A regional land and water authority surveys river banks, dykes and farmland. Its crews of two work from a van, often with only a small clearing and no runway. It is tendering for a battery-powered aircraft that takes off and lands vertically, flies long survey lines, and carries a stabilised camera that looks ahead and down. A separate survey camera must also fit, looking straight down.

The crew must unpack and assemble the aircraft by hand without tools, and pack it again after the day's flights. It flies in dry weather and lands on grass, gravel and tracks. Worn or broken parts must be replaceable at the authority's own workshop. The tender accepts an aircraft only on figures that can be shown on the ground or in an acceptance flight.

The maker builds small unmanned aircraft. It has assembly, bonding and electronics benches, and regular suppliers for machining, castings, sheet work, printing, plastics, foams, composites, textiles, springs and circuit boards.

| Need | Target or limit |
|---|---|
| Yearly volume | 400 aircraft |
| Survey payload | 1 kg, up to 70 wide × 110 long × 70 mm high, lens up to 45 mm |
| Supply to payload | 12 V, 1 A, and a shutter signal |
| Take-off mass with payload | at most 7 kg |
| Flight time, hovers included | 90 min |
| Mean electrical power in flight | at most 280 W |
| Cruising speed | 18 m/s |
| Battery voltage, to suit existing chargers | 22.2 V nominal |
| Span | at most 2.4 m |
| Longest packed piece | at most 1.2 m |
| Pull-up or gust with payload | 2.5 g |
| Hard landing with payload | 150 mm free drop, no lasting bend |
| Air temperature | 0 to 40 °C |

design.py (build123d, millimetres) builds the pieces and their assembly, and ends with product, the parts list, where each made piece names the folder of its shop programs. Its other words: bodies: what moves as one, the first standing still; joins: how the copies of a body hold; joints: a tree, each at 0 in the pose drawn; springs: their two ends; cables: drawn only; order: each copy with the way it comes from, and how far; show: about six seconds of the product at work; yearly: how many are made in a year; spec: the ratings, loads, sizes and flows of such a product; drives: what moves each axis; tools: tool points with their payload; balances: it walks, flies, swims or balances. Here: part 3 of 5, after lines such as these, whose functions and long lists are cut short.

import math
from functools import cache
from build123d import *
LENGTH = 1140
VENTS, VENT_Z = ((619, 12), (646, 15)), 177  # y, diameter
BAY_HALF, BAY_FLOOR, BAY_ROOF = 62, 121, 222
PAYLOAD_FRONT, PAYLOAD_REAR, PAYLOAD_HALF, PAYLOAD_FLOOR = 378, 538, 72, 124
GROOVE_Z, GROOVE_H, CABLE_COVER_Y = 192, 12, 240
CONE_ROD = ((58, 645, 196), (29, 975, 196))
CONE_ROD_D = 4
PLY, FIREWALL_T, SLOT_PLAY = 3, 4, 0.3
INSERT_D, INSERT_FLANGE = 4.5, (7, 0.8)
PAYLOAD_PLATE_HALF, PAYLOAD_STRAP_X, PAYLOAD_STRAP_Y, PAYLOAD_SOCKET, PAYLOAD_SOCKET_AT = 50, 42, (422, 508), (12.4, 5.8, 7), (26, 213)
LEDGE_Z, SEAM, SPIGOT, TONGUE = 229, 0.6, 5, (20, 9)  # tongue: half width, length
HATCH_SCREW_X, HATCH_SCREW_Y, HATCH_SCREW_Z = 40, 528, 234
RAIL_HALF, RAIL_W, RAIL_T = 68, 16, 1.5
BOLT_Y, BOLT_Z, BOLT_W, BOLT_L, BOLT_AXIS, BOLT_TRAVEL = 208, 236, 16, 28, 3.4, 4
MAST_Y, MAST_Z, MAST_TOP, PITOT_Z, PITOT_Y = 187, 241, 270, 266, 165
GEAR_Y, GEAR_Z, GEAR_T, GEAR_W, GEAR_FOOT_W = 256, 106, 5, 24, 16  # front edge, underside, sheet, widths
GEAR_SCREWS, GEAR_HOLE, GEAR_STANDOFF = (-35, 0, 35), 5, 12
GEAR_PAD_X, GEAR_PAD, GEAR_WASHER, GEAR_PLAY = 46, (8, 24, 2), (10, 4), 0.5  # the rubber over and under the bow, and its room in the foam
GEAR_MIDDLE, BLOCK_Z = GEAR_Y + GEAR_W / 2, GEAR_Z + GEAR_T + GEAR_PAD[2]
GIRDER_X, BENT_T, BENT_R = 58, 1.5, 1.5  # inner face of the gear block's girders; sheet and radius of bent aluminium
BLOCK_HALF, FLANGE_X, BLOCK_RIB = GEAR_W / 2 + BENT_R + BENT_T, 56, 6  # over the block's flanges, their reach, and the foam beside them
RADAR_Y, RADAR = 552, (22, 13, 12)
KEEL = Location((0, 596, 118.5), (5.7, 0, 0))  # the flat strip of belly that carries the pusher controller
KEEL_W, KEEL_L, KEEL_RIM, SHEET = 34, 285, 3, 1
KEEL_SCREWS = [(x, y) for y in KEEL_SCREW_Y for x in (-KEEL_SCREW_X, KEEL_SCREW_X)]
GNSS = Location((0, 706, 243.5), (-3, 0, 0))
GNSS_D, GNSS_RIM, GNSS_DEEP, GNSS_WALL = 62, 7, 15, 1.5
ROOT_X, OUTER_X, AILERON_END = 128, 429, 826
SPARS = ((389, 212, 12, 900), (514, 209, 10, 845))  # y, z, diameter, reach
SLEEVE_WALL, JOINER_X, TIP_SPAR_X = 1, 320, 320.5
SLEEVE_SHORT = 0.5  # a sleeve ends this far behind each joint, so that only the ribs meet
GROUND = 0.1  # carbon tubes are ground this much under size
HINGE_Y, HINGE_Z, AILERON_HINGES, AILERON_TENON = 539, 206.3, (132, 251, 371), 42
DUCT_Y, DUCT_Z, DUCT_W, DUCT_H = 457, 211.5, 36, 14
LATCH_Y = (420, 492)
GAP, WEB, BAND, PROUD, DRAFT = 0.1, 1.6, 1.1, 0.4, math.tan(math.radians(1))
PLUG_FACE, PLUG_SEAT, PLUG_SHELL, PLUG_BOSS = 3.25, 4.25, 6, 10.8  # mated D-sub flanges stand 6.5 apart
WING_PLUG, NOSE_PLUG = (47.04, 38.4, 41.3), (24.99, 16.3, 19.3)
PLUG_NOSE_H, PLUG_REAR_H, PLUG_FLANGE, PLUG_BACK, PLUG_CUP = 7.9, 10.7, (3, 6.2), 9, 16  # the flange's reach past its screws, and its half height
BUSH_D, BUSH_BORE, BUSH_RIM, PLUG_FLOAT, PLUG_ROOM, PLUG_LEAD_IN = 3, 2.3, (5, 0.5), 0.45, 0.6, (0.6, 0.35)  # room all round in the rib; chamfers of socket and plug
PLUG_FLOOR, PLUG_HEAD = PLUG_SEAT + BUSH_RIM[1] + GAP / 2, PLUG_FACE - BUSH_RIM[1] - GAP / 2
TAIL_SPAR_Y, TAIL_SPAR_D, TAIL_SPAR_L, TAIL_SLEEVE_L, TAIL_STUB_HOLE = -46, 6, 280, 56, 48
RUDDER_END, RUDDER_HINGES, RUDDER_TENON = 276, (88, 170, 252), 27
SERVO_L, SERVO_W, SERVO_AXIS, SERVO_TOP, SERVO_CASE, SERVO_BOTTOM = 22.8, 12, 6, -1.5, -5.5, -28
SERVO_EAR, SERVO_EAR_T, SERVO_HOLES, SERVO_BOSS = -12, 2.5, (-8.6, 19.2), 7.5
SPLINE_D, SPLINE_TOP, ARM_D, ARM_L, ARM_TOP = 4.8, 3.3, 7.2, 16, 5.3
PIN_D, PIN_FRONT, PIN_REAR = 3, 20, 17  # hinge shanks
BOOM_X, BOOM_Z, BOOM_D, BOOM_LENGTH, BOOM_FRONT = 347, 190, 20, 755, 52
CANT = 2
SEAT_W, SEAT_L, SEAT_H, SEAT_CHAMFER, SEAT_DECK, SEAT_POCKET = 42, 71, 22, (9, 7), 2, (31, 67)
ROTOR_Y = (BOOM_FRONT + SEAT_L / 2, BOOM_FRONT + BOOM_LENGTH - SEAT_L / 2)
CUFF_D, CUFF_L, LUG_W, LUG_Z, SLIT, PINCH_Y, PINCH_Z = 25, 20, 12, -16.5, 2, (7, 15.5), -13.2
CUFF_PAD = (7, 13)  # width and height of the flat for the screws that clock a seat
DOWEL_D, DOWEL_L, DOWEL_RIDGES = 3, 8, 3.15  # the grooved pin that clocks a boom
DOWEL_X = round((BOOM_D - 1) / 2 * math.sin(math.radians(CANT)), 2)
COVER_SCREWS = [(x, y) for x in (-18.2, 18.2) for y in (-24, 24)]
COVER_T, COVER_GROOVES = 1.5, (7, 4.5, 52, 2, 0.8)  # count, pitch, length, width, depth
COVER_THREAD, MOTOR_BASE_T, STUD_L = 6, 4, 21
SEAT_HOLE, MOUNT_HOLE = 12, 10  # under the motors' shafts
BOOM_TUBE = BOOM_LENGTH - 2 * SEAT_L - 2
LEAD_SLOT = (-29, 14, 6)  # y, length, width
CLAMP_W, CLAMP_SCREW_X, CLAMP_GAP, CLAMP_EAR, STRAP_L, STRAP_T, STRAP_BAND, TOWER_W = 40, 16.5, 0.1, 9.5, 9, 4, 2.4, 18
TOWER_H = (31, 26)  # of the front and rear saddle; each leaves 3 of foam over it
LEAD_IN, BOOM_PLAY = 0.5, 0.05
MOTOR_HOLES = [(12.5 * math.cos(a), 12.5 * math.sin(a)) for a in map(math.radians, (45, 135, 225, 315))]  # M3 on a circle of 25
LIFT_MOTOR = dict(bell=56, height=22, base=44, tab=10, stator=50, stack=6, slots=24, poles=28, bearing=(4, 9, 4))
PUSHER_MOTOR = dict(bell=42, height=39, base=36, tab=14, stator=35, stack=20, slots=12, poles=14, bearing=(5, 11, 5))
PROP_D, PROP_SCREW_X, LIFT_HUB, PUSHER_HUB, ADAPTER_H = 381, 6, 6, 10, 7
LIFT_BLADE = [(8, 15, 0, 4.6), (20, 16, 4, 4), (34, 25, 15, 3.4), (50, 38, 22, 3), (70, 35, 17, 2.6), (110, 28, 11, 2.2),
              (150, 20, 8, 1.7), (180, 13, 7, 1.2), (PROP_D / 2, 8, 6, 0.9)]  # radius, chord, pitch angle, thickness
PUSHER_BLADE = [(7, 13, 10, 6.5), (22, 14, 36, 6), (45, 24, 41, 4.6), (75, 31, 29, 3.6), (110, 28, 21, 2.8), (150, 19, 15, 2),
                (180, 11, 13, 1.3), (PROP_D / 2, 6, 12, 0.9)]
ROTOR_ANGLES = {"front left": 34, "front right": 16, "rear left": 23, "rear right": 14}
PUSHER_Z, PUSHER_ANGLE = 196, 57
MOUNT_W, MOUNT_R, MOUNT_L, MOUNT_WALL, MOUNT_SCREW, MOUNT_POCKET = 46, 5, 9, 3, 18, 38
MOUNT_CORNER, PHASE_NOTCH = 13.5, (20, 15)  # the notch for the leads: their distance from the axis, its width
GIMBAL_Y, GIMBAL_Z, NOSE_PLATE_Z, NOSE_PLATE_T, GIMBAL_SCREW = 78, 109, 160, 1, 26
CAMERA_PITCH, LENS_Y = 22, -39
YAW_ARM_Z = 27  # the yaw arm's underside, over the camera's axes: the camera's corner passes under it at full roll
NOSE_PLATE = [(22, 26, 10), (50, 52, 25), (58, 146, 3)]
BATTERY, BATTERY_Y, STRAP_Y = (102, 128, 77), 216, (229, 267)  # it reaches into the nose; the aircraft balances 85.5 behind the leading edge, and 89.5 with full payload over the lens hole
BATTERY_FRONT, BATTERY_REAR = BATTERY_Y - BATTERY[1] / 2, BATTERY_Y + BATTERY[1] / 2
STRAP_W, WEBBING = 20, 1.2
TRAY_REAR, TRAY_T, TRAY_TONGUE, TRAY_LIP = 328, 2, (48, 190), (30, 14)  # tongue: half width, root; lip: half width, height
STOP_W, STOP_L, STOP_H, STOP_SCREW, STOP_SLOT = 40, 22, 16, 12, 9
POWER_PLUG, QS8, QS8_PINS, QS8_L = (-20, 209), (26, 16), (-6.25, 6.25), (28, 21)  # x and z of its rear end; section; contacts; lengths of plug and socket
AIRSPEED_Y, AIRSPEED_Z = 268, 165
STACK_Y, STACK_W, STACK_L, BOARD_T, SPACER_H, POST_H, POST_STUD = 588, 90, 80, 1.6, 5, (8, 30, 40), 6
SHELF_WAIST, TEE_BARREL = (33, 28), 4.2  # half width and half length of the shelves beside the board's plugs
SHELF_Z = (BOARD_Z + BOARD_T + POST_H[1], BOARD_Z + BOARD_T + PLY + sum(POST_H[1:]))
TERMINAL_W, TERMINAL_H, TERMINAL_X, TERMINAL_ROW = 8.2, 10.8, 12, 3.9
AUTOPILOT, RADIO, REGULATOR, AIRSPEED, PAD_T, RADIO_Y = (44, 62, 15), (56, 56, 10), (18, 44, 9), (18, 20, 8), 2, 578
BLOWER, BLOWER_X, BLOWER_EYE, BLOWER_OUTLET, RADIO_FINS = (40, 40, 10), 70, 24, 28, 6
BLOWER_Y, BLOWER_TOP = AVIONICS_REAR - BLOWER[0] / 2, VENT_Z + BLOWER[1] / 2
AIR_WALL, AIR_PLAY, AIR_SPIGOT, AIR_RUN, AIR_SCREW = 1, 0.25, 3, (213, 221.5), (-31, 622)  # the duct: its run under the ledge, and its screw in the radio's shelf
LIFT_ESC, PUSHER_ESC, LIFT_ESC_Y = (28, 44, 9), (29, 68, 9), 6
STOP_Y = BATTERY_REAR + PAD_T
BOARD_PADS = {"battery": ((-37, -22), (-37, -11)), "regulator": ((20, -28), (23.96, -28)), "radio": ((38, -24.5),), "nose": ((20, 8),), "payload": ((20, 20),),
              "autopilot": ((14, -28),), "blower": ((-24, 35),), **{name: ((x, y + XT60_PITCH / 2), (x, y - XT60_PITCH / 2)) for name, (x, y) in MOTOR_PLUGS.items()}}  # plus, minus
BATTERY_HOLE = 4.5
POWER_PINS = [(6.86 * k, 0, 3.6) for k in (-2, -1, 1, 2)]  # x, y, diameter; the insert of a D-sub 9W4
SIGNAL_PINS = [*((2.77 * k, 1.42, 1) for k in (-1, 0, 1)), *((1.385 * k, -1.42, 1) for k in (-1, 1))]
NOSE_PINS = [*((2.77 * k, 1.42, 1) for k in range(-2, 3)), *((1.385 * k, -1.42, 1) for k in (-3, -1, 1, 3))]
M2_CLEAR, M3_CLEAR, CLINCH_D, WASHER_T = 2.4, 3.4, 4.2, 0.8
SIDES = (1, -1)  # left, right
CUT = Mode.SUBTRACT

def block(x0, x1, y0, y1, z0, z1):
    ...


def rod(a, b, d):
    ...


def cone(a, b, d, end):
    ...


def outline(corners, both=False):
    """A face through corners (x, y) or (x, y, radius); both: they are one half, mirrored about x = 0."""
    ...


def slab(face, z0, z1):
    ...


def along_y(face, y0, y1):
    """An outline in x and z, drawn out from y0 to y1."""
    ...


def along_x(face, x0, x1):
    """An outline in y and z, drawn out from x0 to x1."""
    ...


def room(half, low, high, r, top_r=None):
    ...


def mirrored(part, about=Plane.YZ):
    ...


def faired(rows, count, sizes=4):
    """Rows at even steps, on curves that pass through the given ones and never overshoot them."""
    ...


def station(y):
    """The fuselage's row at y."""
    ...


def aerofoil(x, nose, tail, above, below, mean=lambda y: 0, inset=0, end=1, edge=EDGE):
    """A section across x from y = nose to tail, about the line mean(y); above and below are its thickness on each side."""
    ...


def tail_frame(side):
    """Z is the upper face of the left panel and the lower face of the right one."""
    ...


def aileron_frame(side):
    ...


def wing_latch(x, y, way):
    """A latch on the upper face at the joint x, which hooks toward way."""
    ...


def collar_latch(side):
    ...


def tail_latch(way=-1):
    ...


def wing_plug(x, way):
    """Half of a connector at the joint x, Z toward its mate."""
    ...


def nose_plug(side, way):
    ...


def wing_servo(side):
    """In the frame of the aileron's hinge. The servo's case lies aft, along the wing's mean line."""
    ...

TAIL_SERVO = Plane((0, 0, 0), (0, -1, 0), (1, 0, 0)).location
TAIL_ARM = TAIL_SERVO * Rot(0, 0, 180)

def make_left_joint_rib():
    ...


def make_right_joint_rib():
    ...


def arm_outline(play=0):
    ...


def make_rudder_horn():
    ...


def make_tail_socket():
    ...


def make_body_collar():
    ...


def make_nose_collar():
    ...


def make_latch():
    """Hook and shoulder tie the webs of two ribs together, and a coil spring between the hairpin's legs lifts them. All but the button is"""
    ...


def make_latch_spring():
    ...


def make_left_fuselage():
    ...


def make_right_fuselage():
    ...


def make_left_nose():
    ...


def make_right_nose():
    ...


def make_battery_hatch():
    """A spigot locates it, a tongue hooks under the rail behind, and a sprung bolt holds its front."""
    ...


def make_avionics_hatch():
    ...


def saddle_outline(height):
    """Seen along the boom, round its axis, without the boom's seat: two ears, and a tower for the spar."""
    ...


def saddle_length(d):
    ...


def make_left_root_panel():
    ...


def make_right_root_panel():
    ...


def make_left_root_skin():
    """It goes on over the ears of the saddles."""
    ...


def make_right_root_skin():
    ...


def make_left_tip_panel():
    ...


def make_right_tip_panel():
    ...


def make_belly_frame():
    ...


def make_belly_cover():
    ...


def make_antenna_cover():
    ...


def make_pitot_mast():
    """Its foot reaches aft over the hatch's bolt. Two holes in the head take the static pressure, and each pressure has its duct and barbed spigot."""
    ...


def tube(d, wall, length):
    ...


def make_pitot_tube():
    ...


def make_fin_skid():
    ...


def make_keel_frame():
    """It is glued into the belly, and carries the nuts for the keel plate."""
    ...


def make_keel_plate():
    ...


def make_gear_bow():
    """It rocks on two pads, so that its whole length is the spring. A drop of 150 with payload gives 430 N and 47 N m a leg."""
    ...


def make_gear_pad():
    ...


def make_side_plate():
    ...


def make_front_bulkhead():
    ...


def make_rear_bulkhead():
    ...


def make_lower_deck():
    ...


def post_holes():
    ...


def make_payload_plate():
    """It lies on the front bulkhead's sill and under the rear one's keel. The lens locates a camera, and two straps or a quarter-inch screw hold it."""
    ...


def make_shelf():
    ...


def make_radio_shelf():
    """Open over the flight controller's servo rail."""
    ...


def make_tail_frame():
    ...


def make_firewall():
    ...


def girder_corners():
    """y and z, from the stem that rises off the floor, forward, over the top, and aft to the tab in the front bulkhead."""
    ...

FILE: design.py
def make_gear_block():
    """A cross member over the bow, flanged up to the battery tray: the hardest landing bends it by 0.012 rad at 150 MPa.
    Its two girders carry the tray, and take the bow's twist to the front bulkhead."""
    floor, outside = BLOCK_Z, BENT_R + BENT_T
    channel = room(BLOCK_HALF, floor, BAY_FLOOR, outside).cut(room(BLOCK_HALF - BENT_T, floor + BENT_T, BAY_FLOOR + 1, BENT_R))
    with BuildPart() as part:
        add(along_y(room(GIRDER_X + BENT_T, floor, floor + 20, outside), GEAR_Y, GEAR_Y + GEAR_W))
        add(along_y(room(GIRDER_X, floor + BENT_T, floor + 20, BENT_R), GEAR_Y, GEAR_Y + GEAR_W), mode=CUT)
        split(bisect_by=Plane.XY.offset(floor + outside), keep=Keep.BOTTOM)
        add([along_x(outline(girder_corners()), side * GIRDER_X, side * (GIRDER_X + BENT_T)) for side in SIDES])
        add(along_x(Pos(GEAR_MIDDLE) * channel.face(), -FLANGE_X, FLANGE_X))
        with Locations(*[(x, GEAR_MIDDLE, floor + BENT_T) for x in GEAR_SCREWS]):
            Hole(CLINCH_D / 2, BENT_T)
    return part.part


def make_hatch_rail():
    with BuildPart() as rail:
        with BuildSketch():
            RectangleRounded(2 * RAIL_HALF, RAIL_W, 2)
            with GridLocations(2 * HATCH_SCREW_X, 0, 2, 1):
                Circle(CLINCH_D / 2, mode=CUT)
        extrude(amount=RAIL_T)
    return rail.part


def make_cable_cover():
    with BuildPart() as cover:
        with BuildSketch():
            RectangleRounded(PAYLOAD_FRONT - PLY - CABLE_COVER_Y - 4, 2 * GROOVE_H, 4)
        extrude(amount=SHEET)
    return cover.part


def tray_face(front):
    """The tray's floor, with a tongue that reaches through the collar to front."""
    half, root = TRAY_TONGUE
    with BuildSketch() as sketch:
        add(outline([(TRAY_LIP[0], front), (TRAY_LIP[0], BATTERY_FRONT + 6), (half, BATTERY_FRONT + 12), (half, root), (GIRDER_X, root + 6), (GIRDER_X, TRAY_REAR, 3)], both=True))
        with Locations(*[(side * (BATTERY[0] / 2 + 1.5), y) for side in SIDES for y in STRAP_Y]):
            RectangleRounded(4, STRAP_W + 2, 0.8, mode=CUT)
        with Locations((0, BATTERY_Y)):
            with GridLocations(42, 30, 2, 4):
                RectangleRounded(32, 22, 6, mode=CUT)
        with Locations((-38, TRAY_REAR - 22), (38, TRAY_REAR - 22)):
            RectangleRounded(24, 26, 6, mode=CUT)
    return sketch.sketch


def make_battery_tray():
    """A lip, bent hot, stops the battery in front."""
    front, bend = BATTERY_FRONT - TRAY_T, BATTERY_FRONT + TRAY_T
    top, floor = BAY_FLOOR + TRAY_LIP[1], BAY_FLOOR + TRAY_T
    lip = outline([(front, top), (front, BAY_FLOOR, 2 * TRAY_T), (bend + 1, BAY_FLOOR), (bend + 1, floor), (BATTERY_FRONT, floor, TRAY_T), (BATTERY_FRONT, top)])
    with BuildPart() as tray:
        with BuildSketch(Plane.XY.offset(BAY_FLOOR)):
            add(tray_face(bend))
            with Locations((0, STOP_Y + STOP_SCREW)):
                Circle(CLINCH_D / 2, mode=CUT)
        extrude(amount=TRAY_T)
        add(along_x(lip, -TRAY_LIP[0], TRAY_LIP[0]))
    return tray.part


def make_battery_stop():
    """An angle that is pushed against the battery's rear end and held by a thumb screw."""
    section = outline([(0, STOP_H), (0, 0, BENT_R + BENT_T), (STOP_L, 0), (STOP_L, BENT_T), (BENT_T, BENT_T, BENT_R), (BENT_T, STOP_H)])
    with BuildPart() as stop:
        add(along_x(section, -STOP_W / 2, STOP_W / 2))
        with BuildSketch():
            with Locations((0, STOP_SCREW)):
                SlotOverall(STOP_SLOT, M3_CLEAR, rotation=90)
        extrude(amount=BENT_T, mode=CUT)
    return stop.part


def make_stop_pad():
    """It keeps the stop's metal off the battery's pouch."""
    with BuildPart() as pad:
        with BuildSketch(Plane.XZ):
            add(room(STOP_W / 2, BENT_R + BENT_T, STOP_H + 1, 1, 1))
        extrude(amount=PAD_T)
    return pad.part


def make_nose_plate():
    with BuildPart() as plate:
        with BuildSketch(Plane.XY.offset(NOSE_PLATE_Z)):
            add(outline(NOSE_PLATE, both=True))
            with Locations((0, GIMBAL_Y)):
                Circle(26, mode=CUT)
                with GridLocations(2 * GIMBAL_SCREW, 2 * GIMBAL_SCREW, 2, 2):
                    Circle(CLINCH_D / 2, mode=CUT)
                with GridLocations(76, 18, 2, 2):
                    SlotOverall(13, 7, rotation=90, mode=CUT)
            with Locations((0, 40)):
                SlotOverall(36, 8, mode=CUT)
            with Locations((0, 127)):
                with GridLocations(0, 13, 1, 2):
                    SlotOverall(78, 6, mode=CUT)
        extrude(amount=NOSE_PLATE_T)
    return plate.part


def make_power_board():
    with BuildPart() as board:
        with BuildSketch():
            RectangleRounded(STACK_W, STACK_L, 4)
            with Locations(*post_holes()):
                Circle(1.6, mode=CUT)
            with Locations(*BOARD_PADS["battery"]):
                Circle(BATTERY_HOLE / 2, mode=CUT)
        extrude(amount=BOARD_T)
    return board.part


def make_terminal_board():
    """It sits between the plug's power contacts, and comes out with the plug through the rib's window."""
    with BuildPart() as board:
        with BuildSketch():
            RectangleRounded(TERMINAL_W, TERMINAL_H, 1)
            for x, y, d in SIGNAL_PINS:
                with Locations((x, y)):
                    Circle(d / 2 + 0.05, mode=CUT)
        extrude(amount=BOARD_T)
    return board.part


# ---------------------------------------------------------------- milled aluminium: clamps, motor seats, pusher mount

def make_saddle(spar):
    _, z, d, _ = spar
    with BuildPart() as saddle:
        with BuildSketch(Plane.XZ):
            add(saddle_outline(TOWER_H[SPARS.index(spar)]))
            Circle(BOOM_D / 2, mode=CUT)
        extrude(amount=saddle_length(d) / 2, both=True)
        with Locations(Plane((TOWER_W / 2, 0, z - BOOM_Z), z_dir=(1, 0, 0))):
            CounterSinkHole(d / 2 + SLEEVE_WALL, d / 2 + SLEEVE_WALL + LEAD_IN, counter_sink_angle=90)
        with Locations(*[(x, 0, CLAMP_GAP) for x in (-CLAMP_SCREW_X, CLAMP_SCREW_X)]):
            Cylinder(1.5, 2 * (CLAMP_EAR + 3), mode=CUT)  # M3
        if spar == SPARS[0]:
            add(rod((DOWEL_X, 0, 0), (DOWEL_X, 0, z - BOOM_Z), DOWEL_D), mode=CUT)  # H11, for a grooved pin; it stands inboard of the middle, and so leans the boom
    return saddle.part


def make_front_saddle():
    return make_saddle(SPARS[0])


def make_rear_saddle():
    return make_saddle(SPARS[1])


def strap_face():
    with BuildSketch() as sketch:
        Circle(BOOM_D / 2 + STRAP_BAND)
        with Locations((0, -CLAMP_GAP - STRAP_T / 2)):
            Rectangle(CLAMP_W, STRAP_T)
        fillet(sketch.vertices().filter_by_position(Axis.Y, -CLAMP_GAP - STRAP_T - 0.01, -CLAMP_GAP - STRAP_T + 0.01).sort_by_distance((0, 0))[:2], 2.1)
        Circle(BOOM_D / 2, mode=CUT)
        split(bisect_by=Plane.XZ.offset(CLAMP_GAP))
    return sketch.sketch


def make_boom_strap():
    with BuildPart() as strap:
        with BuildSketch(Plane.XZ):
            add(strap_face())
        extrude(amount=STRAP_L / 2, both=True)
        with Locations(*[(x, 0, 0) for x in (-CLAMP_SCREW_X, CLAMP_SCREW_X)]):
            Hole(M3_CLEAR / 2, BOOM_D)
    return strap.part


def seat_outline():
    w, l, (outer, inner) = SEAT_W / 2, SEAT_L / 2, SEAT_CHAMFER
    return outline([(w - outer, -l, 3), (w, outer - l, 3), (w, l - inner, 3), (w - inner, l)], both=True)


def seat_pocket():
    """67 x 31 for the controller, and wider between the cover's screws."""
    w, l, wide = SEAT_POCKET[0] / 2, SEAT_POCKET[1] / 2, SEAT_W / 2 - 1.8
    return outline([(w, -l, 6), (w, -21, 1), (wide, -17, 3.5), (wide, 17, 3.5), (w, 21, 1), (w, l, 6)], both=True)


def cuff_face():
    """Seen along the boom: a ring with a lug below it for the pinch screws, and a flat above it."""
    corner = Vector(CUFF_PAD[0] / 2, CUFF_PAD[1])
    tangent = corner.normalized().rotate(Axis.Z, -math.degrees(math.acos(CUFF_D / 2 / corner.length))) * (CUFF_D / 2 - GAP)
    pad = outline([(1, 0), (tangent.X, tangent.Y), (corner.X, corner.Y)], both=True)
    with BuildSketch() as sketch:
        Circle(CUFF_D / 2)
        add(room(LUG_W / 2, LUG_Z, 0, 1.5))
        fillet(sketch.vertices().filter_by_position(Axis.Y, LUG_Z + 3, -5), 3.2)
        add(pad)
    return sketch.sketch.face()


def make_motor_seat():
    """Round the motor's axis, at the height of the boom; the cuff points to +Y."""
    low, high, end = -SEAT_H / 2, SEAT_H / 2, SEAT_L / 2
    with BuildPart() as seat:
        add(slab(seat_outline(), low, high))
        add(along_y(cuff_face(), end, end + CUFF_L))
        add(slab(seat_pocket(), low, high - SEAT_DECK), mode=CUT)
        add(rod((0, end + 1, 0), (0, end + CUFF_L, 0), BOOM_D), mode=CUT)
        chamfer(seat.edges().filter_by(GeomType.CIRCLE).filter_by(lambda edge: edge.radius == BOOM_D / 2).sort_by(Axis.Y)[-1], LEAD_IN)
        add(rod((0, end - 3, 0), (0, end + 1, 0), BOOM_D - 4), mode=CUT)
        with BuildSketch(Plane.XY.offset(LUG_Z)):
            with Locations((0, end + CUFF_L)):
                SlotOverall(2 * (CUFF_L - 2), SLIT, rotation=90)
        extrude(amount=-LUG_Z - BOOM_D / 2 + 1, mode=CUT)
        for y in PINCH_Y:
            add(rod((-LUG_W, end + y, PINCH_Z), (0, end + y, PINCH_Z), 3), mode=CUT)  # M3
            add(rod((0, end + y, PINCH_Z), (LUG_W, end + y, PINCH_Z), M3_CLEAR), mode=CUT)
            add(rod((LUG_W / 2, end + y, PINCH_Z), (CUFF_D, end + y, PINCH_Z), 6), mode=CUT)
            add(rod((0, end + y, 0), (0, end + y, CUFF_D), 3), mode=CUT)  # M3; its screw reaches into a hole of the boom
        with BuildSketch(Plane.XY.offset(high)):
            Circle(SEAT_HOLE / 2)
            with Locations(*MOTOR_HOLES):
                Circle(M3_CLEAR / 2)
            with Locations((0, LEAD_SLOT[0])):
                SlotOverall(*LEAD_SLOT[1:])
        extrude(amount=-SEAT_DECK, mode=CUT)
        add([rod((x, y, low), (x, y, low + COVER_THREAD), 2) for x, y in COVER_SCREWS], mode=CUT)  # M2
    return seat.part


def make_seat_cover():
    """Its ribs cool the controller that is bonded on top of it."""
    count, pitch, length, width, depth = COVER_GROOVES
    with BuildPart() as cover:
        with BuildSketch():
            add(seat_outline())
            with Locations(*COVER_SCREWS):
                Circle(M2_CLEAR / 2, mode=CUT)
        extrude(amount=COVER_T)
        with BuildSketch():
            with GridLocations(pitch, 0, count, 1):
                SlotOverall(length, width, rotation=90)
        extrude(amount=depth, mode=CUT)
    return cover.part


def mount_boss():
    w, c = MOUNT_W / 2, MOUNT_CORNER + 1
    return outline([(w - c, -w, 3), (w, c - w, 3), (w, w - c, 3), (w - c, w, 3)], both=True)


def phase_notch():
    """Outside the motor's base, where its leads leave it."""
    at, width = PHASE_NOTCH
    return room(width / 2, at - 2.5, at + 8, 2.5, 2.5)


def make_pusher_mount():
    with BuildPart() as mount:
        with BuildSketch():
            RectangleRounded(MOUNT_W, MOUNT_W, MOUNT_R)
        extrude(amount=MOUNT_WALL)
        add(slab(mount_boss(), MOUNT_WALL, MOUNT_L))
        Cylinder(MOUNT_POCKET / 2, 2 * (MOUNT_L - MOUNT_WALL), mode=CUT)
        with BuildSketch():
            Circle(MOUNT_HOLE / 2)
            with Locations(*MOTOR_HOLES):
                Circle(M3_CLEAR / 2)
            with GridLocations(2 * MOUNT_SCREW, 2 * MOUNT_SCREW, 2, 2):
                Circle(M3_CLEAR / 2)
            add(phase_notch())
        extrude(amount=MOUNT_L, mode=CUT)
    return mount.part


# ---------------------------------------------------------------- bought: tubes, motors, propellers, servos, hinges

def carbon_tube(d, length):
    with BuildPart() as part:
        add(tube(d - GROUND, 1 - GROUND / 2, length))
        chamfer(part.edges().filter_by(GeomType.CIRCLE), 0.3)
    return part.part


def make_boom_tube():
    with BuildPart() as boom:
        add(tube(BOOM_D - BOOM_PLAY, 1, BOOM_TUBE))
        with BuildSketch(Plane.XZ):
            with Locations((0, DUCT_Y - BOOM_FRONT - SEAT_L - 1)):
                SlotOverall(32, 12, rotation=90)
        extrude(amount=BOOM_D, mode=CUT)  # the leads go in here
        for z in (SPARS[0][0] - BOOM_FRONT - SEAT_L - 1, *(end for y in PINCH_Y for end in (y - 1, BOOM_TUBE + 1 - y))):
            add(rod((0, 0, z), (0, -BOOM_D, z), DOWEL_D + 0.05), mode=CUT)  # in one line: they set the boom in its saddle, and the seats on the boom
    return boom.part


def motor_levels(motor):
    """Heights of the top of the bearing tube and of the middle of the stator."""
    return motor["height"] - 6, (motor["height"] + MOTOR_BASE_T - 2) / 2


def make_motor_base(motor, leads):
    """leads: how far from the axis they leave the tab."""
    _, outside, width = motor["bearing"]
    top = motor_levels(motor)[0]
    with BuildPart() as base:
        with BuildSketch():
            Circle(motor["base"] / 2)
            with PolarLocations(motor["base"] / 2 - 5, 3, 0, 270):
                Circle(3.2, mode=CUT)
            with Locations(*MOTOR_HOLES):
                Circle(1.5, mode=CUT)
        extrude(amount=MOTOR_BASE_T)
        Cylinder(outside / 2 + 2.5, top, align=(Align.CENTER, Align.CENTER, Align.MIN))
        add(block(-motor["tab"] / 2, motor["tab"] / 2, -leads - 2, -motor["base"] / 2 + 2, 0, 3))
        Cylinder(outside / 2 - 1, 2 * top, mode=CUT)
        add([rod((0, 0, 0), (0, 0, width + 1.5), outside), rod((0, 0, top - width), (0, 0, top), outside)], mode=CUT)
    return base.part


def make_motor_stator(motor):
    r, hub, mid = motor["stator"] / 2, motor["bearing"][1] / 2 + 2.5, motor_levels(motor)[1]
    coil_in = max(hub + 2, r - 9)
    pitch = 2 * math.pi * coil_in / motor["slots"]
    with BuildPart() as stator:
        with Locations((0, 0, mid)):
            Cylinder(coil_in, motor["stack"])
            Cylinder(hub, motor["stack"], mode=CUT)
            with PolarLocations((coil_in + r - 1) / 2 - 0.2, motor["slots"]):
                Box(r - 1 - coil_in + 0.2, pitch - 0.6, motor["stack"] + 5)  # coils
            with PolarLocations(r - 0.8, motor["slots"]):
                Box(1.2, 1.5 * math.pi * r / motor["slots"] - 0.7, motor["stack"])  # tips of the teeth
    return stator.part


def make_motor_bell(motor, pusher):
    r, height, shaft = motor["bell"] / 2, motor["height"], motor["bearing"][0]
    top, mid = motor_levels(motor)
    gap, ring = motor["stator"] / 2 + 0.4, r - 1.2
    with BuildPart() as bell:
        with BuildSketch(Plane.XZ):
            Polygon((0, 0.4), (shaft / 2 + 0.9, 0.4), (shaft / 2 + 0.9, 1.4), (shaft / 2 - 0.01, 1.4), (shaft / 2 - 0.01, top + 0.1),
                    (shaft / 2 + 0.7, top + 0.1), (shaft / 2 + 0.7, top + 0.6), (9, top + 0.6), (9, height - 2.6), (ring, height - 2.6),
                    (ring, MOTOR_BASE_T + 0.5), (r, MOTOR_BASE_T + 0.5), (r, height - 2), (r - 1, height - 1), (10, height - 1), (10, height), (0, height), align=None)
        revolve(axis=Axis.Z)
        with Locations((0, 0, mid)):
            with PolarLocations((gap + ring + 0.3) / 2, motor["poles"]):
                Box(ring + 0.3 - gap, 4.6 * gap / motor["poles"], motor["stack"] + 1)  # magnets
        with BuildSketch(Plane.XY.offset(height)):
            with PolarLocations((r + 9) / 2, 6, 30):
                RectangleRounded(r - 15, r * 0.4, 2.5)
        extrude(amount=-2.7, mode=CUT)
        if pusher:
            add([rod((0, 0, height), (0, 0, height + ADAPTER_H), 20), rod((0, 0, height), (0, 0, height + ADAPTER_H + STUD_L), 6)])
        else:
            add(rod((0, 0, height), (0, 0, height + 4), shaft))
            add([rod((x, 0, height - 5), (x, 0, height), 3) for x in (-PROP_SCREW_X, PROP_SCREW_X)], mode=CUT)
    return bell.part


def make_motor_bearing(motor):
    bore, outside, width = motor["bearing"]
    with BuildPart() as bearing:
        add(tube(outside, (outside - bore) / 2, width))
        for z in (0, width - 0.3):
            add(Pos(0, 0, z) * tube(outside - 1.4, (outside - bore) / 2 - 1.5, 0.3), mode=CUT)  # the shields lie below the rings
    return bearing.part


def make_propeller(rows, hub_d, hub_h, bore, screws=False):
    """Two blades that lift toward +Z when they turn anticlockwise."""
    sections = []
    for r, chord, angle, thick in faired(rows, 18, 3):
        wire = aerofoil(r, -0.35 * chord, 0.65 * chord, thick * 1.3, thick * 0.7, edge=0.4)
        sections.append(Pos(0, 0, hub_h * 0.45 + r * 0.008) * wire.rotate(Axis.X, -angle))
    blade = Solid.make_loft(sections).mirror(Plane.XZ)
    with BuildPart() as propeller:
        add(rod((0, 0, 0), (0, 0, hub_h), hub_d))
        add([blade, blade.rotate(Axis.Z, 180)])
        Cylinder(bore / 2, 3 * hub_h, mode=CUT)
        if screws:
            with GridLocations(2 * PROP_SCREW_X, 0, 2, 1):
                Cylinder(1.6, 3 * hub_h, mode=CUT)
    return propeller.part


@cache
def make_ccw_propeller():
    return make_propeller(LIFT_BLADE, 22, LIFT_HUB, 4.05, screws=True)


def make_cw_propeller():
    return mirrored(make_ccw_propeller(), Plane.XZ)


def make_pusher_propeller():
    return make_propeller(PUSHER_BLADE, 22, PUSHER_HUB, 6.05)


def make_servo_case():
    middle = SERVO_L / 2 - SERVO_AXIS
    with BuildPart() as case:
        with BuildSketch(Plane.XY.offset(SERVO_BOTTOM)):
            with Locations((middle, 0)):
                RectangleRounded(SERVO_L, SERVO_W, 0.8)
        extrude(amount=SERVO_CASE - SERVO_BOTTOM)
        with BuildSketch(Plane.XY.offset(SERVO_EAR)):
            with Locations((middle, 0)):
                RectangleRounded(SERVO_HOLES[1] - SERVO_HOLES[0] + 4.5, SERVO_W - 2, 2)
            with Locations(*[(x, 0) for x in SERVO_HOLES]):
                Circle(M2_CLEAR / 2, mode=CUT)
        extrude(amount=SERVO_EAR_T)
        add([rod((0, 0, SERVO_CASE), (0, 0, SERVO_TOP), SERVO_W - 1), rod((6.5, 0, SERVO_CASE), (6.5, 0, SERVO_TOP - 0.5), 5.6)])
        add([rod((0, 0, SERVO_TOP - 4), (0, 0, SERVO_TOP), SPLINE_D + 0.1), rod((0, 0, SERVO_TOP - 4), (0, 0, SERVO_TOP - 1.9), 9.4)], mode=CUT)
    return case.part


def make_servo_output():
    with BuildPart() as output:
        with BuildSketch(Plane.XY.offset(SERVO_TOP - 3.95)):
            Circle(SPLINE_D / 2)
        extrude(amount=SPLINE_TOP - SERVO_TOP + 3.95)
        add(rod((0, 0, SERVO_TOP - 3.95), (0, 0, SERVO_TOP - 1.95), 9))  # output gear
        with Locations((0, 0, SPLINE_TOP)):
            with PolarLocations(SPLINE_D / 2, 21):
                Box(0.5, 0.3, 6, mode=CUT)
            Hole(1, 4.5)
    return output.part


def make_servo_arm():
    with BuildPart() as arm:
        add(slab(arm_outline(), SPLINE_TOP, ARM_TOP))
        chamfer(arm.edges().group_by(Axis.Z)[-1], 0.4)
        add(rod((0, 0, SERVO_TOP + 0.6), (0, 0, SPLINE_TOP), ARM_D))
        add([rod((0, 0, SERVO_TOP), (0, 0, SPLINE_TOP), SPLINE_D), rod((0, 0, 0), (0, 0, ARM_TOP), M2_CLEAR)], mode=CUT)
        with Locations((0, 0, SPLINE_TOP - 1.4)):
            with PolarLocations(SPLINE_D / 2, 21):
                Box(0.44, 0.26, 2.8)
    return arm.part


def make_hinge_shank():
    """The fixed half of a pinned nylon hinge: its knuckle carries the pin, along X."""
    with BuildPart() as shank:
        add([rod((0, -PIN_FRONT, 0), (0, -3, 0), PIN_D), block(-0.75, 0.75, -3.2, 0, -1, 1), rod((-0.75, 0, 0), (0.75, 0, 0), 4.6), rod((-2.3, 0, 0), (2.3, 0, 0), 1.2)])
    return shank.part


def make_hinge_fork():
    with BuildPart() as fork:
        add([rod((0, 3, 0), (0, PIN_REAR, 0), PIN_D), block(-2.3, 2.3, 0, 3.1, -1.5, 1.5), rod((-2.3, 0, 0), (2.3, 0, 0), 4.6)])
        add([block(-0.8, 0.8, -3, 2.4, -3, 3), rod((-3, 0, 0), (3, 0, 0), 1.26)], mode=CUT)
    return fork.part


# ---------------------------------------------------------------- bought: gimbal, battery, avionics, plugs

def make_gimbal_base():
    """The gimbal stands round the point where its three axes meet. This is its plate, dampers and yaw stator."""
    top = NOSE_PLATE_Z - GIMBAL_Z
    with BuildPart() as base:
        with BuildSketch(Plane.XY.offset(top)):
            RectangleRounded(2 * GIMBAL_SCREW + 9, 2 * GIMBAL_SCREW + 9, 4.5)
            with GridLocations(2 * GIMBAL_SCREW, 2 * GIMBAL_SCREW, 2, 2):
                Circle(M3_CLEAR / 2, mode=CUT)
        extrude(amount=-1.5)
        with Locations((0, 0, top - 4)):
            with GridLocations(32, 32, 2, 2):
                Sphere(4)
        add(slab(room(21, -21, 21, 5, 5), top - 8, top - 6.5))
        add(rod((0, 0, top - 8), (0, 0, 33), 20))
        add(rod((0, 0, 33), (0, 0, 40), 6.05), mode=CUT)
    return base.part


def make_gimbal_yaw_arm():
    low, high = YAW_ARM_Z, YAW_ARM_Z + 4
    with BuildPart() as arm:
        add([rod((0, 0, low + 0.5), (0, 0, 32.6), 23), rod((0, 0, 32), (0, 0, 39.95), 6)])
        add(along_x(outline([(0, low), (22, low, 4), (30, 13, 3), (30, 0), (34, 0), (34, 15, 5), (24, high, 5), (0, high)]), -7, 7))
        add(rod((0, 27, 0), (0, 34, 0), 22))
        add(rod((0, 27, 0), (0, 32, 0), 6.05), mode=CUT)
    return arm.part


def make_gimbal_roll_arm():
    with BuildPart() as arm:
        add([rod((0, 21.5, 0), (0, 26.6, 0), 22), rod((0, 26, 0), (0, 31.95, 0), 6)])
        add(slab(outline([(0, 21.5), (15, 21.5, 3), (22, 13, 3), (22, 0), (26, 0), (26, 15, 5), (17, 25.5, 5), (0, 25.5)]), -7, 7))
        add(rod((16.4, 0, 0), (26, 0, 0), 25))
        add(rod((16, 0, 0), (23, 0, 0), 6.05), mode=CUT)
    return arm.part


def make_gimbal_camera():
    with BuildPart() as camera:
        add(along_x(room(16, -15, 15, 7, 7), -16, 16))
        chamfer(camera.faces().filter_by(Axis.X).edges(), 1.5)
        add([rod((15, 0, 0), (22.95, 0, 0), 6), rod((0, -15, 0), (0, LENS_Y + 10, 0), 22), rod((0, -15, 0), (0, LENS_Y, 0), 18)])
        add(rod((0, LENS_Y, 0), (0, LENS_Y + 2, 0), 14), mode=CUT)
    return camera.part


def make_gimbal_lens():
    with BuildPart() as lens:
        with BuildSketch():
            with BuildLine():
                rim = Polyline((0, LENS_Y + 0.1), (0, LENS_Y + 2), (7, LENS_Y + 2), (7, LENS_Y + 1.4))
                RadiusArc(rim @ 1, rim @ 0, 19.5)
            make_face()
        revolve(axis=Axis.Y)
    return lens.part


def cased(size, r):
    """A unit in a plain case that stands on z = 0."""
    with BuildPart() as case:
        with BuildSketch():
            RectangleRounded(size[0], size[1], r)
        extrude(amount=size[2])
        chamfer(case.edges().group_by(Axis.Z)[-1], min(r / 2, 1))
    return case.part


def make_battery():
    with BuildPart() as pack:
        add(along_y(room(BATTERY[0] / 2, 0, BATTERY[2], 3, 3), -BATTERY[1] / 2, BATTERY[1] / 2))
        fillet(pack.faces().filter_by(Axis.Y).edges(), 2)
        at = sum(STRAP_Y) / 2 - BATTERY_Y
        add(along_y(room(44, BATTERY[2] - 1, BATTERY[2] + 9, 0.4, 7).cut(room(44 - WEBBING, 0, BATTERY[2] + 9 - WEBBING, 1, 7 - WEBBING)), at - 6, at + 6))  # handle
    return pack.part


def make_strap(half, top, r):
    """A loop of webbing round what lies between -half and half, from z = 0 to top."""
    with BuildPart() as strap:
        add(along_y(room(half + WEBBING, -WEBBING, top + WEBBING, 0.5 + WEBBING, r + WEBBING), -STRAP_W / 2, STRAP_W / 2))
        add(along_y(room(half, 0, top, 0.5, r), -STRAP_W / 2, STRAP_W / 2), mode=CUT)
        add(slab(room(14, -12, 12, 2, 2), top + 0.6, top + 3))  # buckle
    return strap.part


def make_power_socket():
    """On the battery's leads, so that no live pin is bare. Its nose points to -Z."""
    with BuildPart() as socket:
        add(cased((*QS8, QS8_L[1]), 3))
        add(slab(room(QS8[0] / 2 - 1.5, 1.5 - QS8[1] / 2, QS8[1] / 2 - 1.5, 2, 2), -13.5, 0))
        add([rod((x, 0, -14), (x, 0, 0), 7.96) for x in QS8_PINS], mode=CUT)
    return socket.part


def make_power_plug():
    top = QS8_L[0]
    with BuildPart() as plug:
        add(slab(room(QS8[0] / 2, -QS8[1] / 2, QS8[1] / 2, 3, 3), 0, top))
        add(slab(room(QS8[0] / 2 - 1.4, 1.4 - QS8[1] / 2, QS8[1] / 2 - 1.4, 2, 2), top - 14, top), mode=CUT)
        add([rod((x, 0, top - 14), (x, 0, top - 1), 8) for x in QS8_PINS])
    return plug.part


def make_payload_socket():
    """12 V, ground, and the two wires of the shutter. Its mouth is at z = 0."""
    width, height, depth = PAYLOAD_SOCKET
    with BuildPart() as socket:
        Box(width, height, depth, align=(Align.CENTER, Align.CENTER, Align.MIN))
        Box(width - 1.6, height - 1.6, 2 * (depth - 1.8), mode=CUT)
        with GridLocations(2.5, 0, 4, 1):
            with Locations((0, 0, depth / 2)):
                Box(0.64, 0.64, depth - 2)
    return socket.part


def finned(size, count, height, way=1):
    """A controller or radio with cooling fins on its top, or with way -1 on its underside."""
    with BuildPart() as unit:
        add(cased(size, 2))
        with Locations((0, 0, size[2] + height / 2 if way > 0 else -height / 2)):
            with GridLocations((size[0] - 8) / (count - 1), 0, count, 1):
                Box(1.4, size[1] - 10, height)
    return unit.part


def make_blower():
    """Its eye is in the face z = 0, and it blows toward +Y."""
    (width, length, depth), eye = BLOWER, VENTS[0][0] - BLOWER_Y
    with BuildPart() as blower:
        add(slab(room(width / 2, -length / 2, length / 2, 2), 0, depth))
        add(rod((eye - 1.5, -1, AIR_WALL), (eye - 1.5, -1, depth - AIR_WALL), width - 5), mode=CUT)
        add(block(AIR_WALL - width / 2, BLOWER_OUTLET - AIR_WALL - width / 2, 0, length / 2, AIR_WALL, depth - AIR_WALL), mode=CUT)
        add(rod((eye, 0, 0), (eye, 0, AIR_WALL), BLOWER_EYE), mode=CUT)
        with BuildSketch(Plane.XY.offset(depth - AIR_WALL)):  # the impeller
            with Locations((eye, 0)):
                Circle(6)
                with PolarLocations(12.5, 11):
                    Rectangle(4, 0.6, rotation=30)
        extrude(amount=3.5 - depth)
    return blower.part


def make_autopilot():
    with BuildPart() as unit:
        add(cased(AUTOPILOT, 4))
        with Locations((0, -6, AUTOPILOT[2])):
            with GridLocations(20, 10, 2, 4):
                Box(11, 4.4, 8, mode=CUT)  # JST-GH ports
        with Locations((0, AUTOPILOT[1] / 2 - 7, AUTOPILOT[2])):
            Box(30, 8, 8, mode=CUT)  # servo rail
    return unit.part


def make_radar():
    with BuildPart() as unit:
        add(cased(RADAR, 2))
        with GridLocations(10, 0, 2, 1):
            Cylinder(3.5, 2, mode=CUT)
    return unit.part


def make_gnss_receiver():
    with BuildPart() as unit:
        Cylinder(GNSS_D / 2 - 6, GNSS_DEEP - 3, align=(Align.CENTER, Align.CENTER, Align.MIN))
        fillet(unit.edges().group_by(Axis.Z)[-1], 3)
    return unit.part


def make_connector(plug, pins, male, tails=0):
    """Half of a D-sub connector, round the joint face, Z toward its mate."""
    pitch, width, rear = plug
    up = 1 if male else -1

    def shell(half, high):
        return outline([(half + 0.2, up * high, 2.2), (half - 2 * high * 0.176 + 0.2, -up * high, 2.2)], both=True)

    with BuildPart() as half:
        add(slab(room(pitch / 2 + PLUG_FLANGE[0], -PLUG_FLANGE[1], PLUG_FLANGE[1], 1.5, 1.5), -PLUG_SEAT, -PLUG_FACE))
        add(slab(shell(rear / 2, PLUG_REAR_H / 2), -PLUG_BACK, -PLUG_SEAT))
        for x in (-pitch / 2, pitch / 2):
            if male:
                add(rod((x, 0, -PLUG_FLOOR), (x, 0, -PLUG_HEAD), BUSH_RIM[0]))
            add(rod((x, 0, -PLUG_FLOOR), (x, 0, -PLUG_HEAD), BUSH_BORE if male else BUSH_D + 2 * PLUG_FLOAT), mode=CUT)
        more = 0.7 if male else 0
        add(slab(shell(width / 2 + more, PLUG_NOSE_H / 2 + more), -PLUG_FACE, PLUG_SHELL - PLUG_FACE))
        add([rod((x, up * y, -PLUG_BACK), (x, up * y, -PLUG_CUP if d > 2 else -TERMINAL_X - tails), 4.7 if d > 2 else d) for x, y, d in pins])  # solder cups and tails
        if male:
            add(slab(shell(width / 2 + 0.15, PLUG_NOSE_H / 2 + 0.15), -3.1, 3), mode=CUT)
            chamfer(half.faces().sort_by(Axis.Z)[-1].inner_wires()[0].edges(), PLUG_LEAD_IN[1])
            add([part for x, y, d in pins for part in (rod((x, y, -3.1), (x, y, 1.2), d), cone((x, y, 1.2), (x, y, 1.6), d, d - 0.6))])
        else:
            chamfer(half.faces().sort_by(Axis.Z)[-1].edges(), PLUG_LEAD_IN[0])
            add([rod((x, -y, -3), (x, -y, 3), d + 0.04) for x, y, d in pins], mode=CUT)
    return half.part


def make_float_bush():
    """It comes riveted loosely into the flange of a socket."""
    rim, thick = BUSH_RIM
    with BuildPart() as bush:
        add([rod((0, 0, -PLUG_FLOOR), (0, 0, -PLUG_HEAD), BUSH_D), *(rod((0, 0, z), (0, 0, z + thick), rim) for z in (-PLUG_FLOOR, -PLUG_HEAD - thick))])
        Cylinder(BUSH_BORE / 2, 3 * PLUG_FLOOR, mode=CUT)
    return bush.part


def make_bolt_case():
    with BuildPart() as case:
        add(Pos(0, BOLT_L / 2 + 0.1) * cased((BOLT_W, BOLT_L - 0.2, 9.5), 2))
        add([rod((0, 0, BOLT_AXIS), (0, BOLT_L - 4, BOLT_AXIS), 3.1), block(-1.3, 1.3, 6.7, 9.3 + BOLT_TRAVEL, BOLT_AXIS, 12)], mode=CUT)
    return case.part


def make_hatch_bolt():
    with BuildPart() as bolt:
        add([rod((0, -3.5, BOLT_AXIS), (0, BOLT_L - 4 - BOLT_TRAVEL, BOLT_AXIS), 3), rod((0, 8, BOLT_AXIS), (0, 8, 13), 2.5), rod((0, 8, 12), (0, 8, 20), 4.5)])
        fillet(bolt.edges().group_by(Axis.Z)[-1], 1.5)
    return bolt.part


# ---------------------------------------------------------------- bought: fasteners

def make_cap_screw(d, length, head, high, key):
    with BuildPart() as screw:
        add([rod((0, 0, -length), (0, 0, 0), d), rod((0, 0, 0), (0, 0, high), head)])
        chamfer(screw.edges().group_by(Axis.Z)[-1], 0.25)
        with BuildSketch(Plane.XY.offset(high)):
            RegularPolygon(key / 2, 6, major_radius=False)
        extrude(amount=-high * 0.55, mode=CUT)
    return screw.part


def make_socket_screw(length):
    return make_cap_screw(3, length, 5.5, 3, 2.5)


def make_button_screw(length):
    with BuildPart() as screw:
        with BuildSketch(Plane.XZ):
            with BuildLine():
                side = Polyline((1.2, 1.65), (0, 1.65), (0, -length), (1.5, -length), (1.5, 0), (2.85, 0), (2.85, 0.25))
                RadiusArc(side @ 1, side @ 0, -3)
            make_face()
        revolve(axis=Axis.Z)
        with BuildSketch(Plane.XY.offset(1.65)):
            RegularPolygon(1, 6, major_radius=False)
        extrude(amount=-1.1, mode=CUT)
    return screw.part


def make_pan_screw(d, length, head, high, point=0):
    with BuildPart() as screw:
        with BuildSketch(Plane.XZ):
            Polygon((0, high), (0, -length), (0.2 if point else d / 2 - 0.25, -length), (d / 2, (point or 0.25) - length), (d / 2, 0), (head / 2, 0),
                    (head / 2, high * 0.55), (head * 0.32, high), align=None)
        revolve(axis=Axis.Z)
        with Locations((0, 0, high)):
            Box(head * 0.55, 0.5, high, mode=CUT)
            Box(0.5, head * 0.55, high, mode=CUT)
    return screw.part

def make_nut(d, flats, high, insert=0):
    with BuildPart() as nut:
        with BuildSketch():
            RegularPolygon(flats / 2, 6, major_radius=False)
        extrude(amount=high)
        if insert:
            add(rod((0, 0, high), (0, 0, high + insert), flats * 0.93))
        Cylinder(d / 2, 3 * (high + insert), mode=CUT)
    return nut.part


def make_clinch_nut():
    with BuildPart() as nut:
        add([rod((0, 0, -0.9), (0, 0, 0), CLINCH_D), rod((0, 0, 0), (0, 0, 1.5), 6.3)])
        Cylinder(1.5, 5, mode=CUT)
    return nut.part


def make_broaching_nut():
    """Its knurled shank cuts its way into the plastic."""
    with BuildPart() as nut:
        add([rod((0, 0, -1.5), (0, 0, 0), CLINCH_D + 0.1), rod((0, 0, 0), (0, 0, 1.5), 5.6)])
        Cylinder(1.5, 5, mode=CUT)
    return nut.part


def make_insert():
    """Its barrel is as long as the plywood is thick, so the screw clamps metal to metal."""
    with BuildPart() as insert:
        add([rod((0, 0, -FIREWALL_T), (0, 0, 0), INSERT_D), rod((0, 0, 0), (0, 0, INSERT_FLANGE[1]), INSERT_FLANGE[0])])
        Cylinder(1.5, 3 * FIREWALL_T, mode=CUT)
    return insert.part


def make_tee_nut():
    """Its flange lies under the plywood. The four prongs that bite into the wood are left off"""
    with BuildPart() as nut:
        add([rod((0, 0, -0.8), (0, 0, 0), 10), rod((0, 0, 0), (0, 0, PLY), TEE_BARREL)])
        Cylinder(1.5, 3 * PLY, mode=CUT)
    return nut.part


def make_post(length):
    with BuildPart() as post:
        with BuildSketch():
            RegularPolygon(2.75, 6, major_radius=False)
        extrude(amount=length)
        add(rod((0, 0, length - POST_STUD), (0, 0, length), 3), mode=CUT)
        add(rod((0, 0, -POST_STUD), (0, 0, 0), 3))
    return post.part


def make_thumb_screw():
    with BuildPart() as screw:
        add([rod((0, 0, -6), (0, 0, 0), 3), rod((0, 0, 0), (0, 0, 5), 6), rod((0, 0, 5), (0, 0, 7.5), 12)])
        with Locations((0, 0, 6.25)):
            with PolarLocations(6, 34):
                Box(0.6, 0.6, 2.5, rotation=(0, 0, 45), mode=CUT)
    return screw.part


def make_dowel():
    """The ridges beside the three grooves of its upper half grip in the saddle, and its plain end stands in the boom.
    The grooved end goes in first, and its ridges rise toward the middle; they are drawn even"""
    with BuildPart() as dowel:
        Cylinder(DOWEL_D / 2, DOWEL_L, align=(Align.CENTER, Align.CENTER, Align.MIN))
        chamfer(dowel.edges().filter_by(GeomType.CIRCLE), 0.3)
        with BuildSketch(Plane.XY.offset(DOWEL_L / 2)):
            for turn in (-17, 17):
                with PolarLocations(DOWEL_RIDGES / 2 - 0.2, 3, turn):
                    Circle(0.2)
        extrude(amount=DOWEL_L / 2 - 0.4)
        with BuildSketch(Plane.XY.offset(DOWEL_L / 2)):
            with PolarLocations(DOWEL_D / 2, 3):
                Rectangle(0.4, 0.4, rotation=45)
        extrude(amount=DOWEL_L / 2, mode=CUT)
    return dowel.part


# ---------------------------------------------------------------- places of the copies

DOWN = Rot(180, 0, 0)
BOOMS = [Pos(side * BOOM_X, 0, BOOM_Z) * Rot(0, -side * CANT, 0) for side in SIDES]
SEATS = [boom * Pos(0, y) * Rot(0, 0, turn) for y, turn in zip(ROTOR_Y, (0, 180)) for boom in BOOMS]  # front left, front right, rear left, rear right
MOTORS = [seat * Pos(0, 0, SEAT_H / 2) for seat in SEATS]
ROTORS = [motor * Rot(0, 0, angle - turn) for motor, angle, turn in zip(MOTORS, ROTOR_ANGLES.values(), (0, 0, 180, 180))]
HUBS = [rotor * Pos(0, 0, LIFT_MOTOR["height"]) for rotor in ROTORS]
MOUNT = Plane((0, LENGTH, PUSHER_Z), (-1, 0, 0), (0, 1, 0)).location
PUSHER = MOUNT * Pos(0, 0, MOUNT_L)
PUSHER_BASE = PUSHER * Rot(0, 0, 180)  # its leads are on top
PUSHER_HUB_AT = PUSHER * Rot(0, 0, PUSHER_ANGLE) * Pos(0, 0, PUSHER_MOTOR["height"] + ADAPTER_H + PUSHER_HUB)
MOUNT_SCREWS = [MOUNT * Pos(x * MOUNT_SCREW, y * MOUNT_SCREW) for x in SIDES for y in SIDES]
CLAMPS = [Plane((side * BOOM_X, y, BOOM_Z), (-side, 0, 0), (0, 0, 1)).location for side in SIDES for y, *_ in SPARS]  # X points inboard
SERVOS = [*(aileron_frame(side) * wing_servo(side) for side in SIDES), *(tail_frame(side) * TAIL_SERVO for side in SIDES)]
ARMS = [*SERVOS[:2], *(tail_frame(side) * TAIL_ARM for side in SIDES)]
HINGES = [*(aileron_frame(side) * Pos(side * x) for side in SIDES for x in AILERON_HINGES), *(tail_frame(side) * Pos(x) for side in SIDES for x in RUDDER_HINGES)]
LATCHES = [wing_latch(ROOT_X, LATCH_Y[1], 1), wing_latch(-ROOT_X, LATCH_Y[0], -1), wing_latch(ROOT_X, LATCH_Y[0], -1), wing_latch(-ROOT_X, LATCH_Y[1], 1),
           *(wing_latch(side * OUTER_X, y, side) for side in SIDES for y in LATCH_Y), *(tail_frame(side) * tail_latch(-side) for side in SIDES),
           *(collar_latch(side) for side in SIDES)]
WING_SOCKETS, WING_PLUGS = ([wing_plug(side * ROOT_X, side * way) for side in SIDES] for way in (1, -1))
NOSE_SOCKETS, NOSE_PLUGS = ([nose_plug(side, way) for side in SIDES] for way in (-1, 1))
PLUG_BUSHES = [at * Pos(x * plug[0] / 2)
               for places, plug in ((WING_SOCKETS + WING_PLUGS, WING_PLUG), (NOSE_SOCKETS + NOSE_PLUGS, NOSE_PLUG)) for at in places for x in SIDES]
TERMINALS = [at * Pos(0, 0, -TERMINAL_X) * Rot(0, 180, 0) for at in WING_PLUGS]
GIMBAL = Pos(0, GIMBAL_Y, GIMBAL_Z)
GIMBAL_SCREWS = [Pos(x * GIMBAL_SCREW, GIMBAL_Y + y * GIMBAL_SCREW, NOSE_PLATE_Z) for x in SIDES for y in SIDES]
GEAR_STANDOFFS = [Pos(x, GEAR_MIDDLE, BLOCK_Z + BENT_T) * DOWN for x in GEAR_SCREWS]
HATCH_SCREWS = [Pos(side * HATCH_SCREW_X, HATCH_SCREW_Y) for side in SIDES]
AUTOPILOT_AT, REGULATOR_AT, RADIO_AT = Pos(-10, STACK_Y + 3, SHELF_Z[0] + PLY), Pos(23.5, STACK_Y, SHELF_Z[0] + PLY), Pos(0, RADIO_Y, SHELF_Z[1] + PLY)
BLOWER_AT = Plane((-BLOWER_X, BLOWER_Y, VENT_Z), (0, 1, 0), (1, 0, 0)).location
AIRSPEED_AT = Plane((-BAY_HALF, AIRSPEED_Y, AIRSPEED_Z), (0, 0, -1), (1, 0, 0)).location
POWER_AT = Plane((POWER_PLUG[0], PAYLOAD_FRONT - PLY - QS8[1] / 2, POWER_PLUG[1]), (0, 0, 1), (1, 0, 0)).location  # just under the hatch
STOP_AT = Pos(0, STOP_Y, BAY_FLOOR + TRAY_T)
RADAR_Z = round(station(RADAR_Y)[2] - 0.5, 1)


def along(a, way):
    """For a tube that starts at a."""
    return Plane(a, z_dir=way).location


def spar_places(spar, x):
    return [along((side * x, *spar[:2]), (side, 0, 0)) for side in SIDES]


def bearing_places(motor):
    return [Pos(0, 0, 1.5), Pos(0, 0, motor_levels(motor)[0] - motor["bearing"][2])]


if __name__ == "__main__":
    main, rear = SPARS
    left_rib, right_rib, latch, socket, horn = make_left_joint_rib(), make_right_joint_rib(), make_latch(), make_tail_socket(), make_rudder_horn()
    side_plate, cable_cover, terminal_board, spring = make_side_plate(), make_cable_cover(), make_terminal_board(), make_latch_spring()
    seat, seat_cover, strap, boom = make_motor_seat(), make_seat_cover(), make_boom_strap(), make_boom_tube()
    front_saddle, rear_saddle = make_front_saddle(), make_rear_saddle()
    root_sleeves = [carbon_tube(d + 2 * SLEEVE_WALL, OUTER_X - ROOT_X - 2 * SLEEVE_SHORT) for _, _, d, _ in SPARS]
    tip_spars = [carbon_tube(d, reach - TIP_SPAR_X) for _, _, d, reach in SPARS]
    tail_spar, tail_sleeve = carbon_tube(TAIL_SPAR_D, TAIL_SPAR_L + TAIL_SLEEVE_L), carbon_tube(TAIL_SPAR_D + 2 * SLEEVE_WALL, TAIL_SLEEVE_L - 4.6)
    rod_way = Vector(CONE_ROD[1]) - Vector(CONE_ROD[0])
    cone_rod = tube(CONE_ROD_D, 0, rod_way.length)
    lift_base, lift_stator, lift_bell = make_motor_base(LIFT_MOTOR, -LEAD_SLOT[0]), make_motor_stator(LIFT_MOTOR), make_motor_bell(LIFT_MOTOR, False)
    lift_bearing, pusher_bearing, lift_esc = make_motor_bearing(LIFT_MOTOR), make_motor_bearing(PUSHER_MOTOR), finned(LIFT_ESC, 6, 2)
    ccw, cw = make_ccw_propeller(), make_cw_propeller()
    servo_case, servo_output, servo_arm, shank, fork = make_servo_case(), make_servo_output(), make_servo_arm(), make_hinge_shank(), make_hinge_fork()
    wing_socket, wing_pins = make_connector(WING_PLUG, POWER_PINS + SIGNAL_PINS, False), make_connector(WING_PLUG, POWER_PINS + SIGNAL_PINS, True, 2.6)
    nose_socket, nose_pins = make_connector(NOSE_PLUG, NOSE_PINS, False), make_connector(NOSE_PLUG, NOSE_PINS, True)
    battery_strap, payload_strap = make_strap(BATTERY[0] / 2, TRAY_T + BATTERY[2], 3), make_strap(PAYLOAD_STRAP_X - 1.5, PLY, 0.5)
    clinch_nut, tee_nut, spacer, dowel, posts = make_clinch_nut(), make_tee_nut(), tube(6, 1.4, SPACER_H), make_dowel(), [make_post(length) for length in POST_H]
    m3 = {length: make_socket_screw(length) for length in (8, 10, 12)}
    button = {length: make_button_screw(length) for length in (5, 6, 8)}
    m2, tapping, insert, wide_washer = make_pan_screw(2, 5, 4, 1.6), make_pan_screw(2.2, 9.5, 4.2, 1.8, 1.8), make_insert(), tube(9, 2.9, WASHER_T)
    gear_pad, standoff, float_bush = make_gear_pad(), tube(CLINCH_D, (CLINCH_D - 3) / 2, GEAR_STANDOFF), make_float_bush()
    rubber_washer = tube(GEAR_WASHER[0], (GEAR_WASHER[0] - CLINCH_D - GAP) / 2, GEAR_WASHER[1])
    assembly = Compound(children=[
        Pos() * make_left_fuselage(),  # Left fuselage-1
        Pos() * make_right_fuselage(),  # Right fuselage-1
        Pos() * make_left_nose(),  # Left nose-1
        Pos() * make_right_nose(),  # Right nose-1
        Pos() * make_battery_hatch(),  # Battery hatch-1
        Pos() * make_avionics_hatch(),  # Avionics hatch-1
        Pos() * make_body_collar(),  # Body collar-1
        Pos() * make_nose_collar(),  # Nose collar-1
        Pos() * make_belly_frame(),  # Belly frame-1
        Pos() * make_belly_cover(),  # Belly cover-1
        GNSS * make_antenna_cover(),  # Antenna cover-1
        Pos() * make_pitot_mast(),  # Pitot mast-1
        along((0, PITOT_Y, PITOT_Z), (0, 1, 0)) * make_pitot_tube(),  # Pitot tube-1
        Pos() * make_fin_skid(),  # Fin skid-1
        KEEL * make_keel_frame(),  # Keel frame-1
        KEEL * make_keel_plate(),  # Keel plate-1
        *[KEEL * Pos(x, y, SHEET + PLY) * DOWN * tee_nut for x, y in KEEL_SCREWS],  # Keel nut
        *[KEEL * Pos(x, y) * DOWN * button[5] for x, y in KEEL_SCREWS],  # Keel screw
        Pos() * make_gear_bow(),  # Gear bow-1
        *[Pos(side * GEAR_PAD_X, GEAR_MIDDLE, GEAR_Z + GEAR_T) * gear_pad for side in SIDES],  # Gear pad
        Pos() * make_gear_block(),  # Gear block-1
        *[Pos(x) * side_plate for x in (PAYLOAD_HALF, -PAYLOAD_HALF - PLY)],  # Side plate
        Pos() * make_front_bulkhead(),  # Front bulkhead-1
        Pos() * make_rear_bulkhead(),  # Rear bulkhead-1
        Pos() * make_lower_deck(),  # Lower deck-1
        Pos() * make_payload_plate(),  # Payload plate-1
        Pos(0, STACK_Y, SHELF_Z[0]) * make_shelf(),  # Shelf-1
        Pos(0, STACK_Y, SHELF_Z[1]) * make_radio_shelf(),  # Radio shelf-1
        Pos() * make_tail_frame(),  # Tail frame-1
        Pos() * make_firewall(),  # Firewall-1
        Pos(0, HATCH_SCREW_Y, LEDGE_Z - RAIL_T) * make_hatch_rail(),  # Hatch rail-1
        *[Plane((side * BAY_HALF, (CABLE_COVER_Y + PAYLOAD_FRONT - PLY) / 2, GROOVE_Z), (0, 1, 0), (-side, 0, 0)).location * cable_cover for side in SIDES],  # Cable cover
        Pos() * make_battery_tray(),  # Battery tray-1
        STOP_AT * make_battery_stop(),  # Battery stop-1
        STOP_AT * make_stop_pad(),  # Stop pad-1
        Pos() * make_nose_plate(),  # Nose plate-1
        *[along((side * CONE_ROD[0][0], *CONE_ROD[0][1:]), (side * rod_way.X, rod_way.Y, 0)) * cone_rod for side in SIDES],  # Cone rod
        along((SLEEVE_SHORT - ROOT_X, *main[:2]), (1, 0, 0)) * carbon_tube(main[2] + 2 * SLEEVE_WALL, 2 * (ROOT_X - SLEEVE_SHORT)),  # Main centre sleeve-1
        along((SLEEVE_SHORT - ROOT_X, *rear[:2]), (1, 0, 0)) * carbon_tube(rear[2] + 2 * SLEEVE_WALL, 2 * (ROOT_X - SLEEVE_SHORT)),  # Rear centre sleeve-1
        along((-JOINER_X, *main[:2]), (1, 0, 0)) * carbon_tube(main[2], 2 * JOINER_X),  # Main joiner-1
        along((-JOINER_X, *rear[:2]), (1, 0, 0)) * carbon_tube(rear[2], 2 * JOINER_X),  # Rear joiner-1
        Pos() * make_left_root_panel(),  # Left root panel-1
        Pos() * make_right_root_panel(),  # Right root panel-1
        Pos() * make_left_tip_panel(),  # Left tip panel-1
        Pos() * make_right_tip_panel(),  # Right tip panel-1
        Pos() * make_left_root_skin(),  # Left root skin-1
        Pos() * make_right_root_skin(),  # Right root skin-1
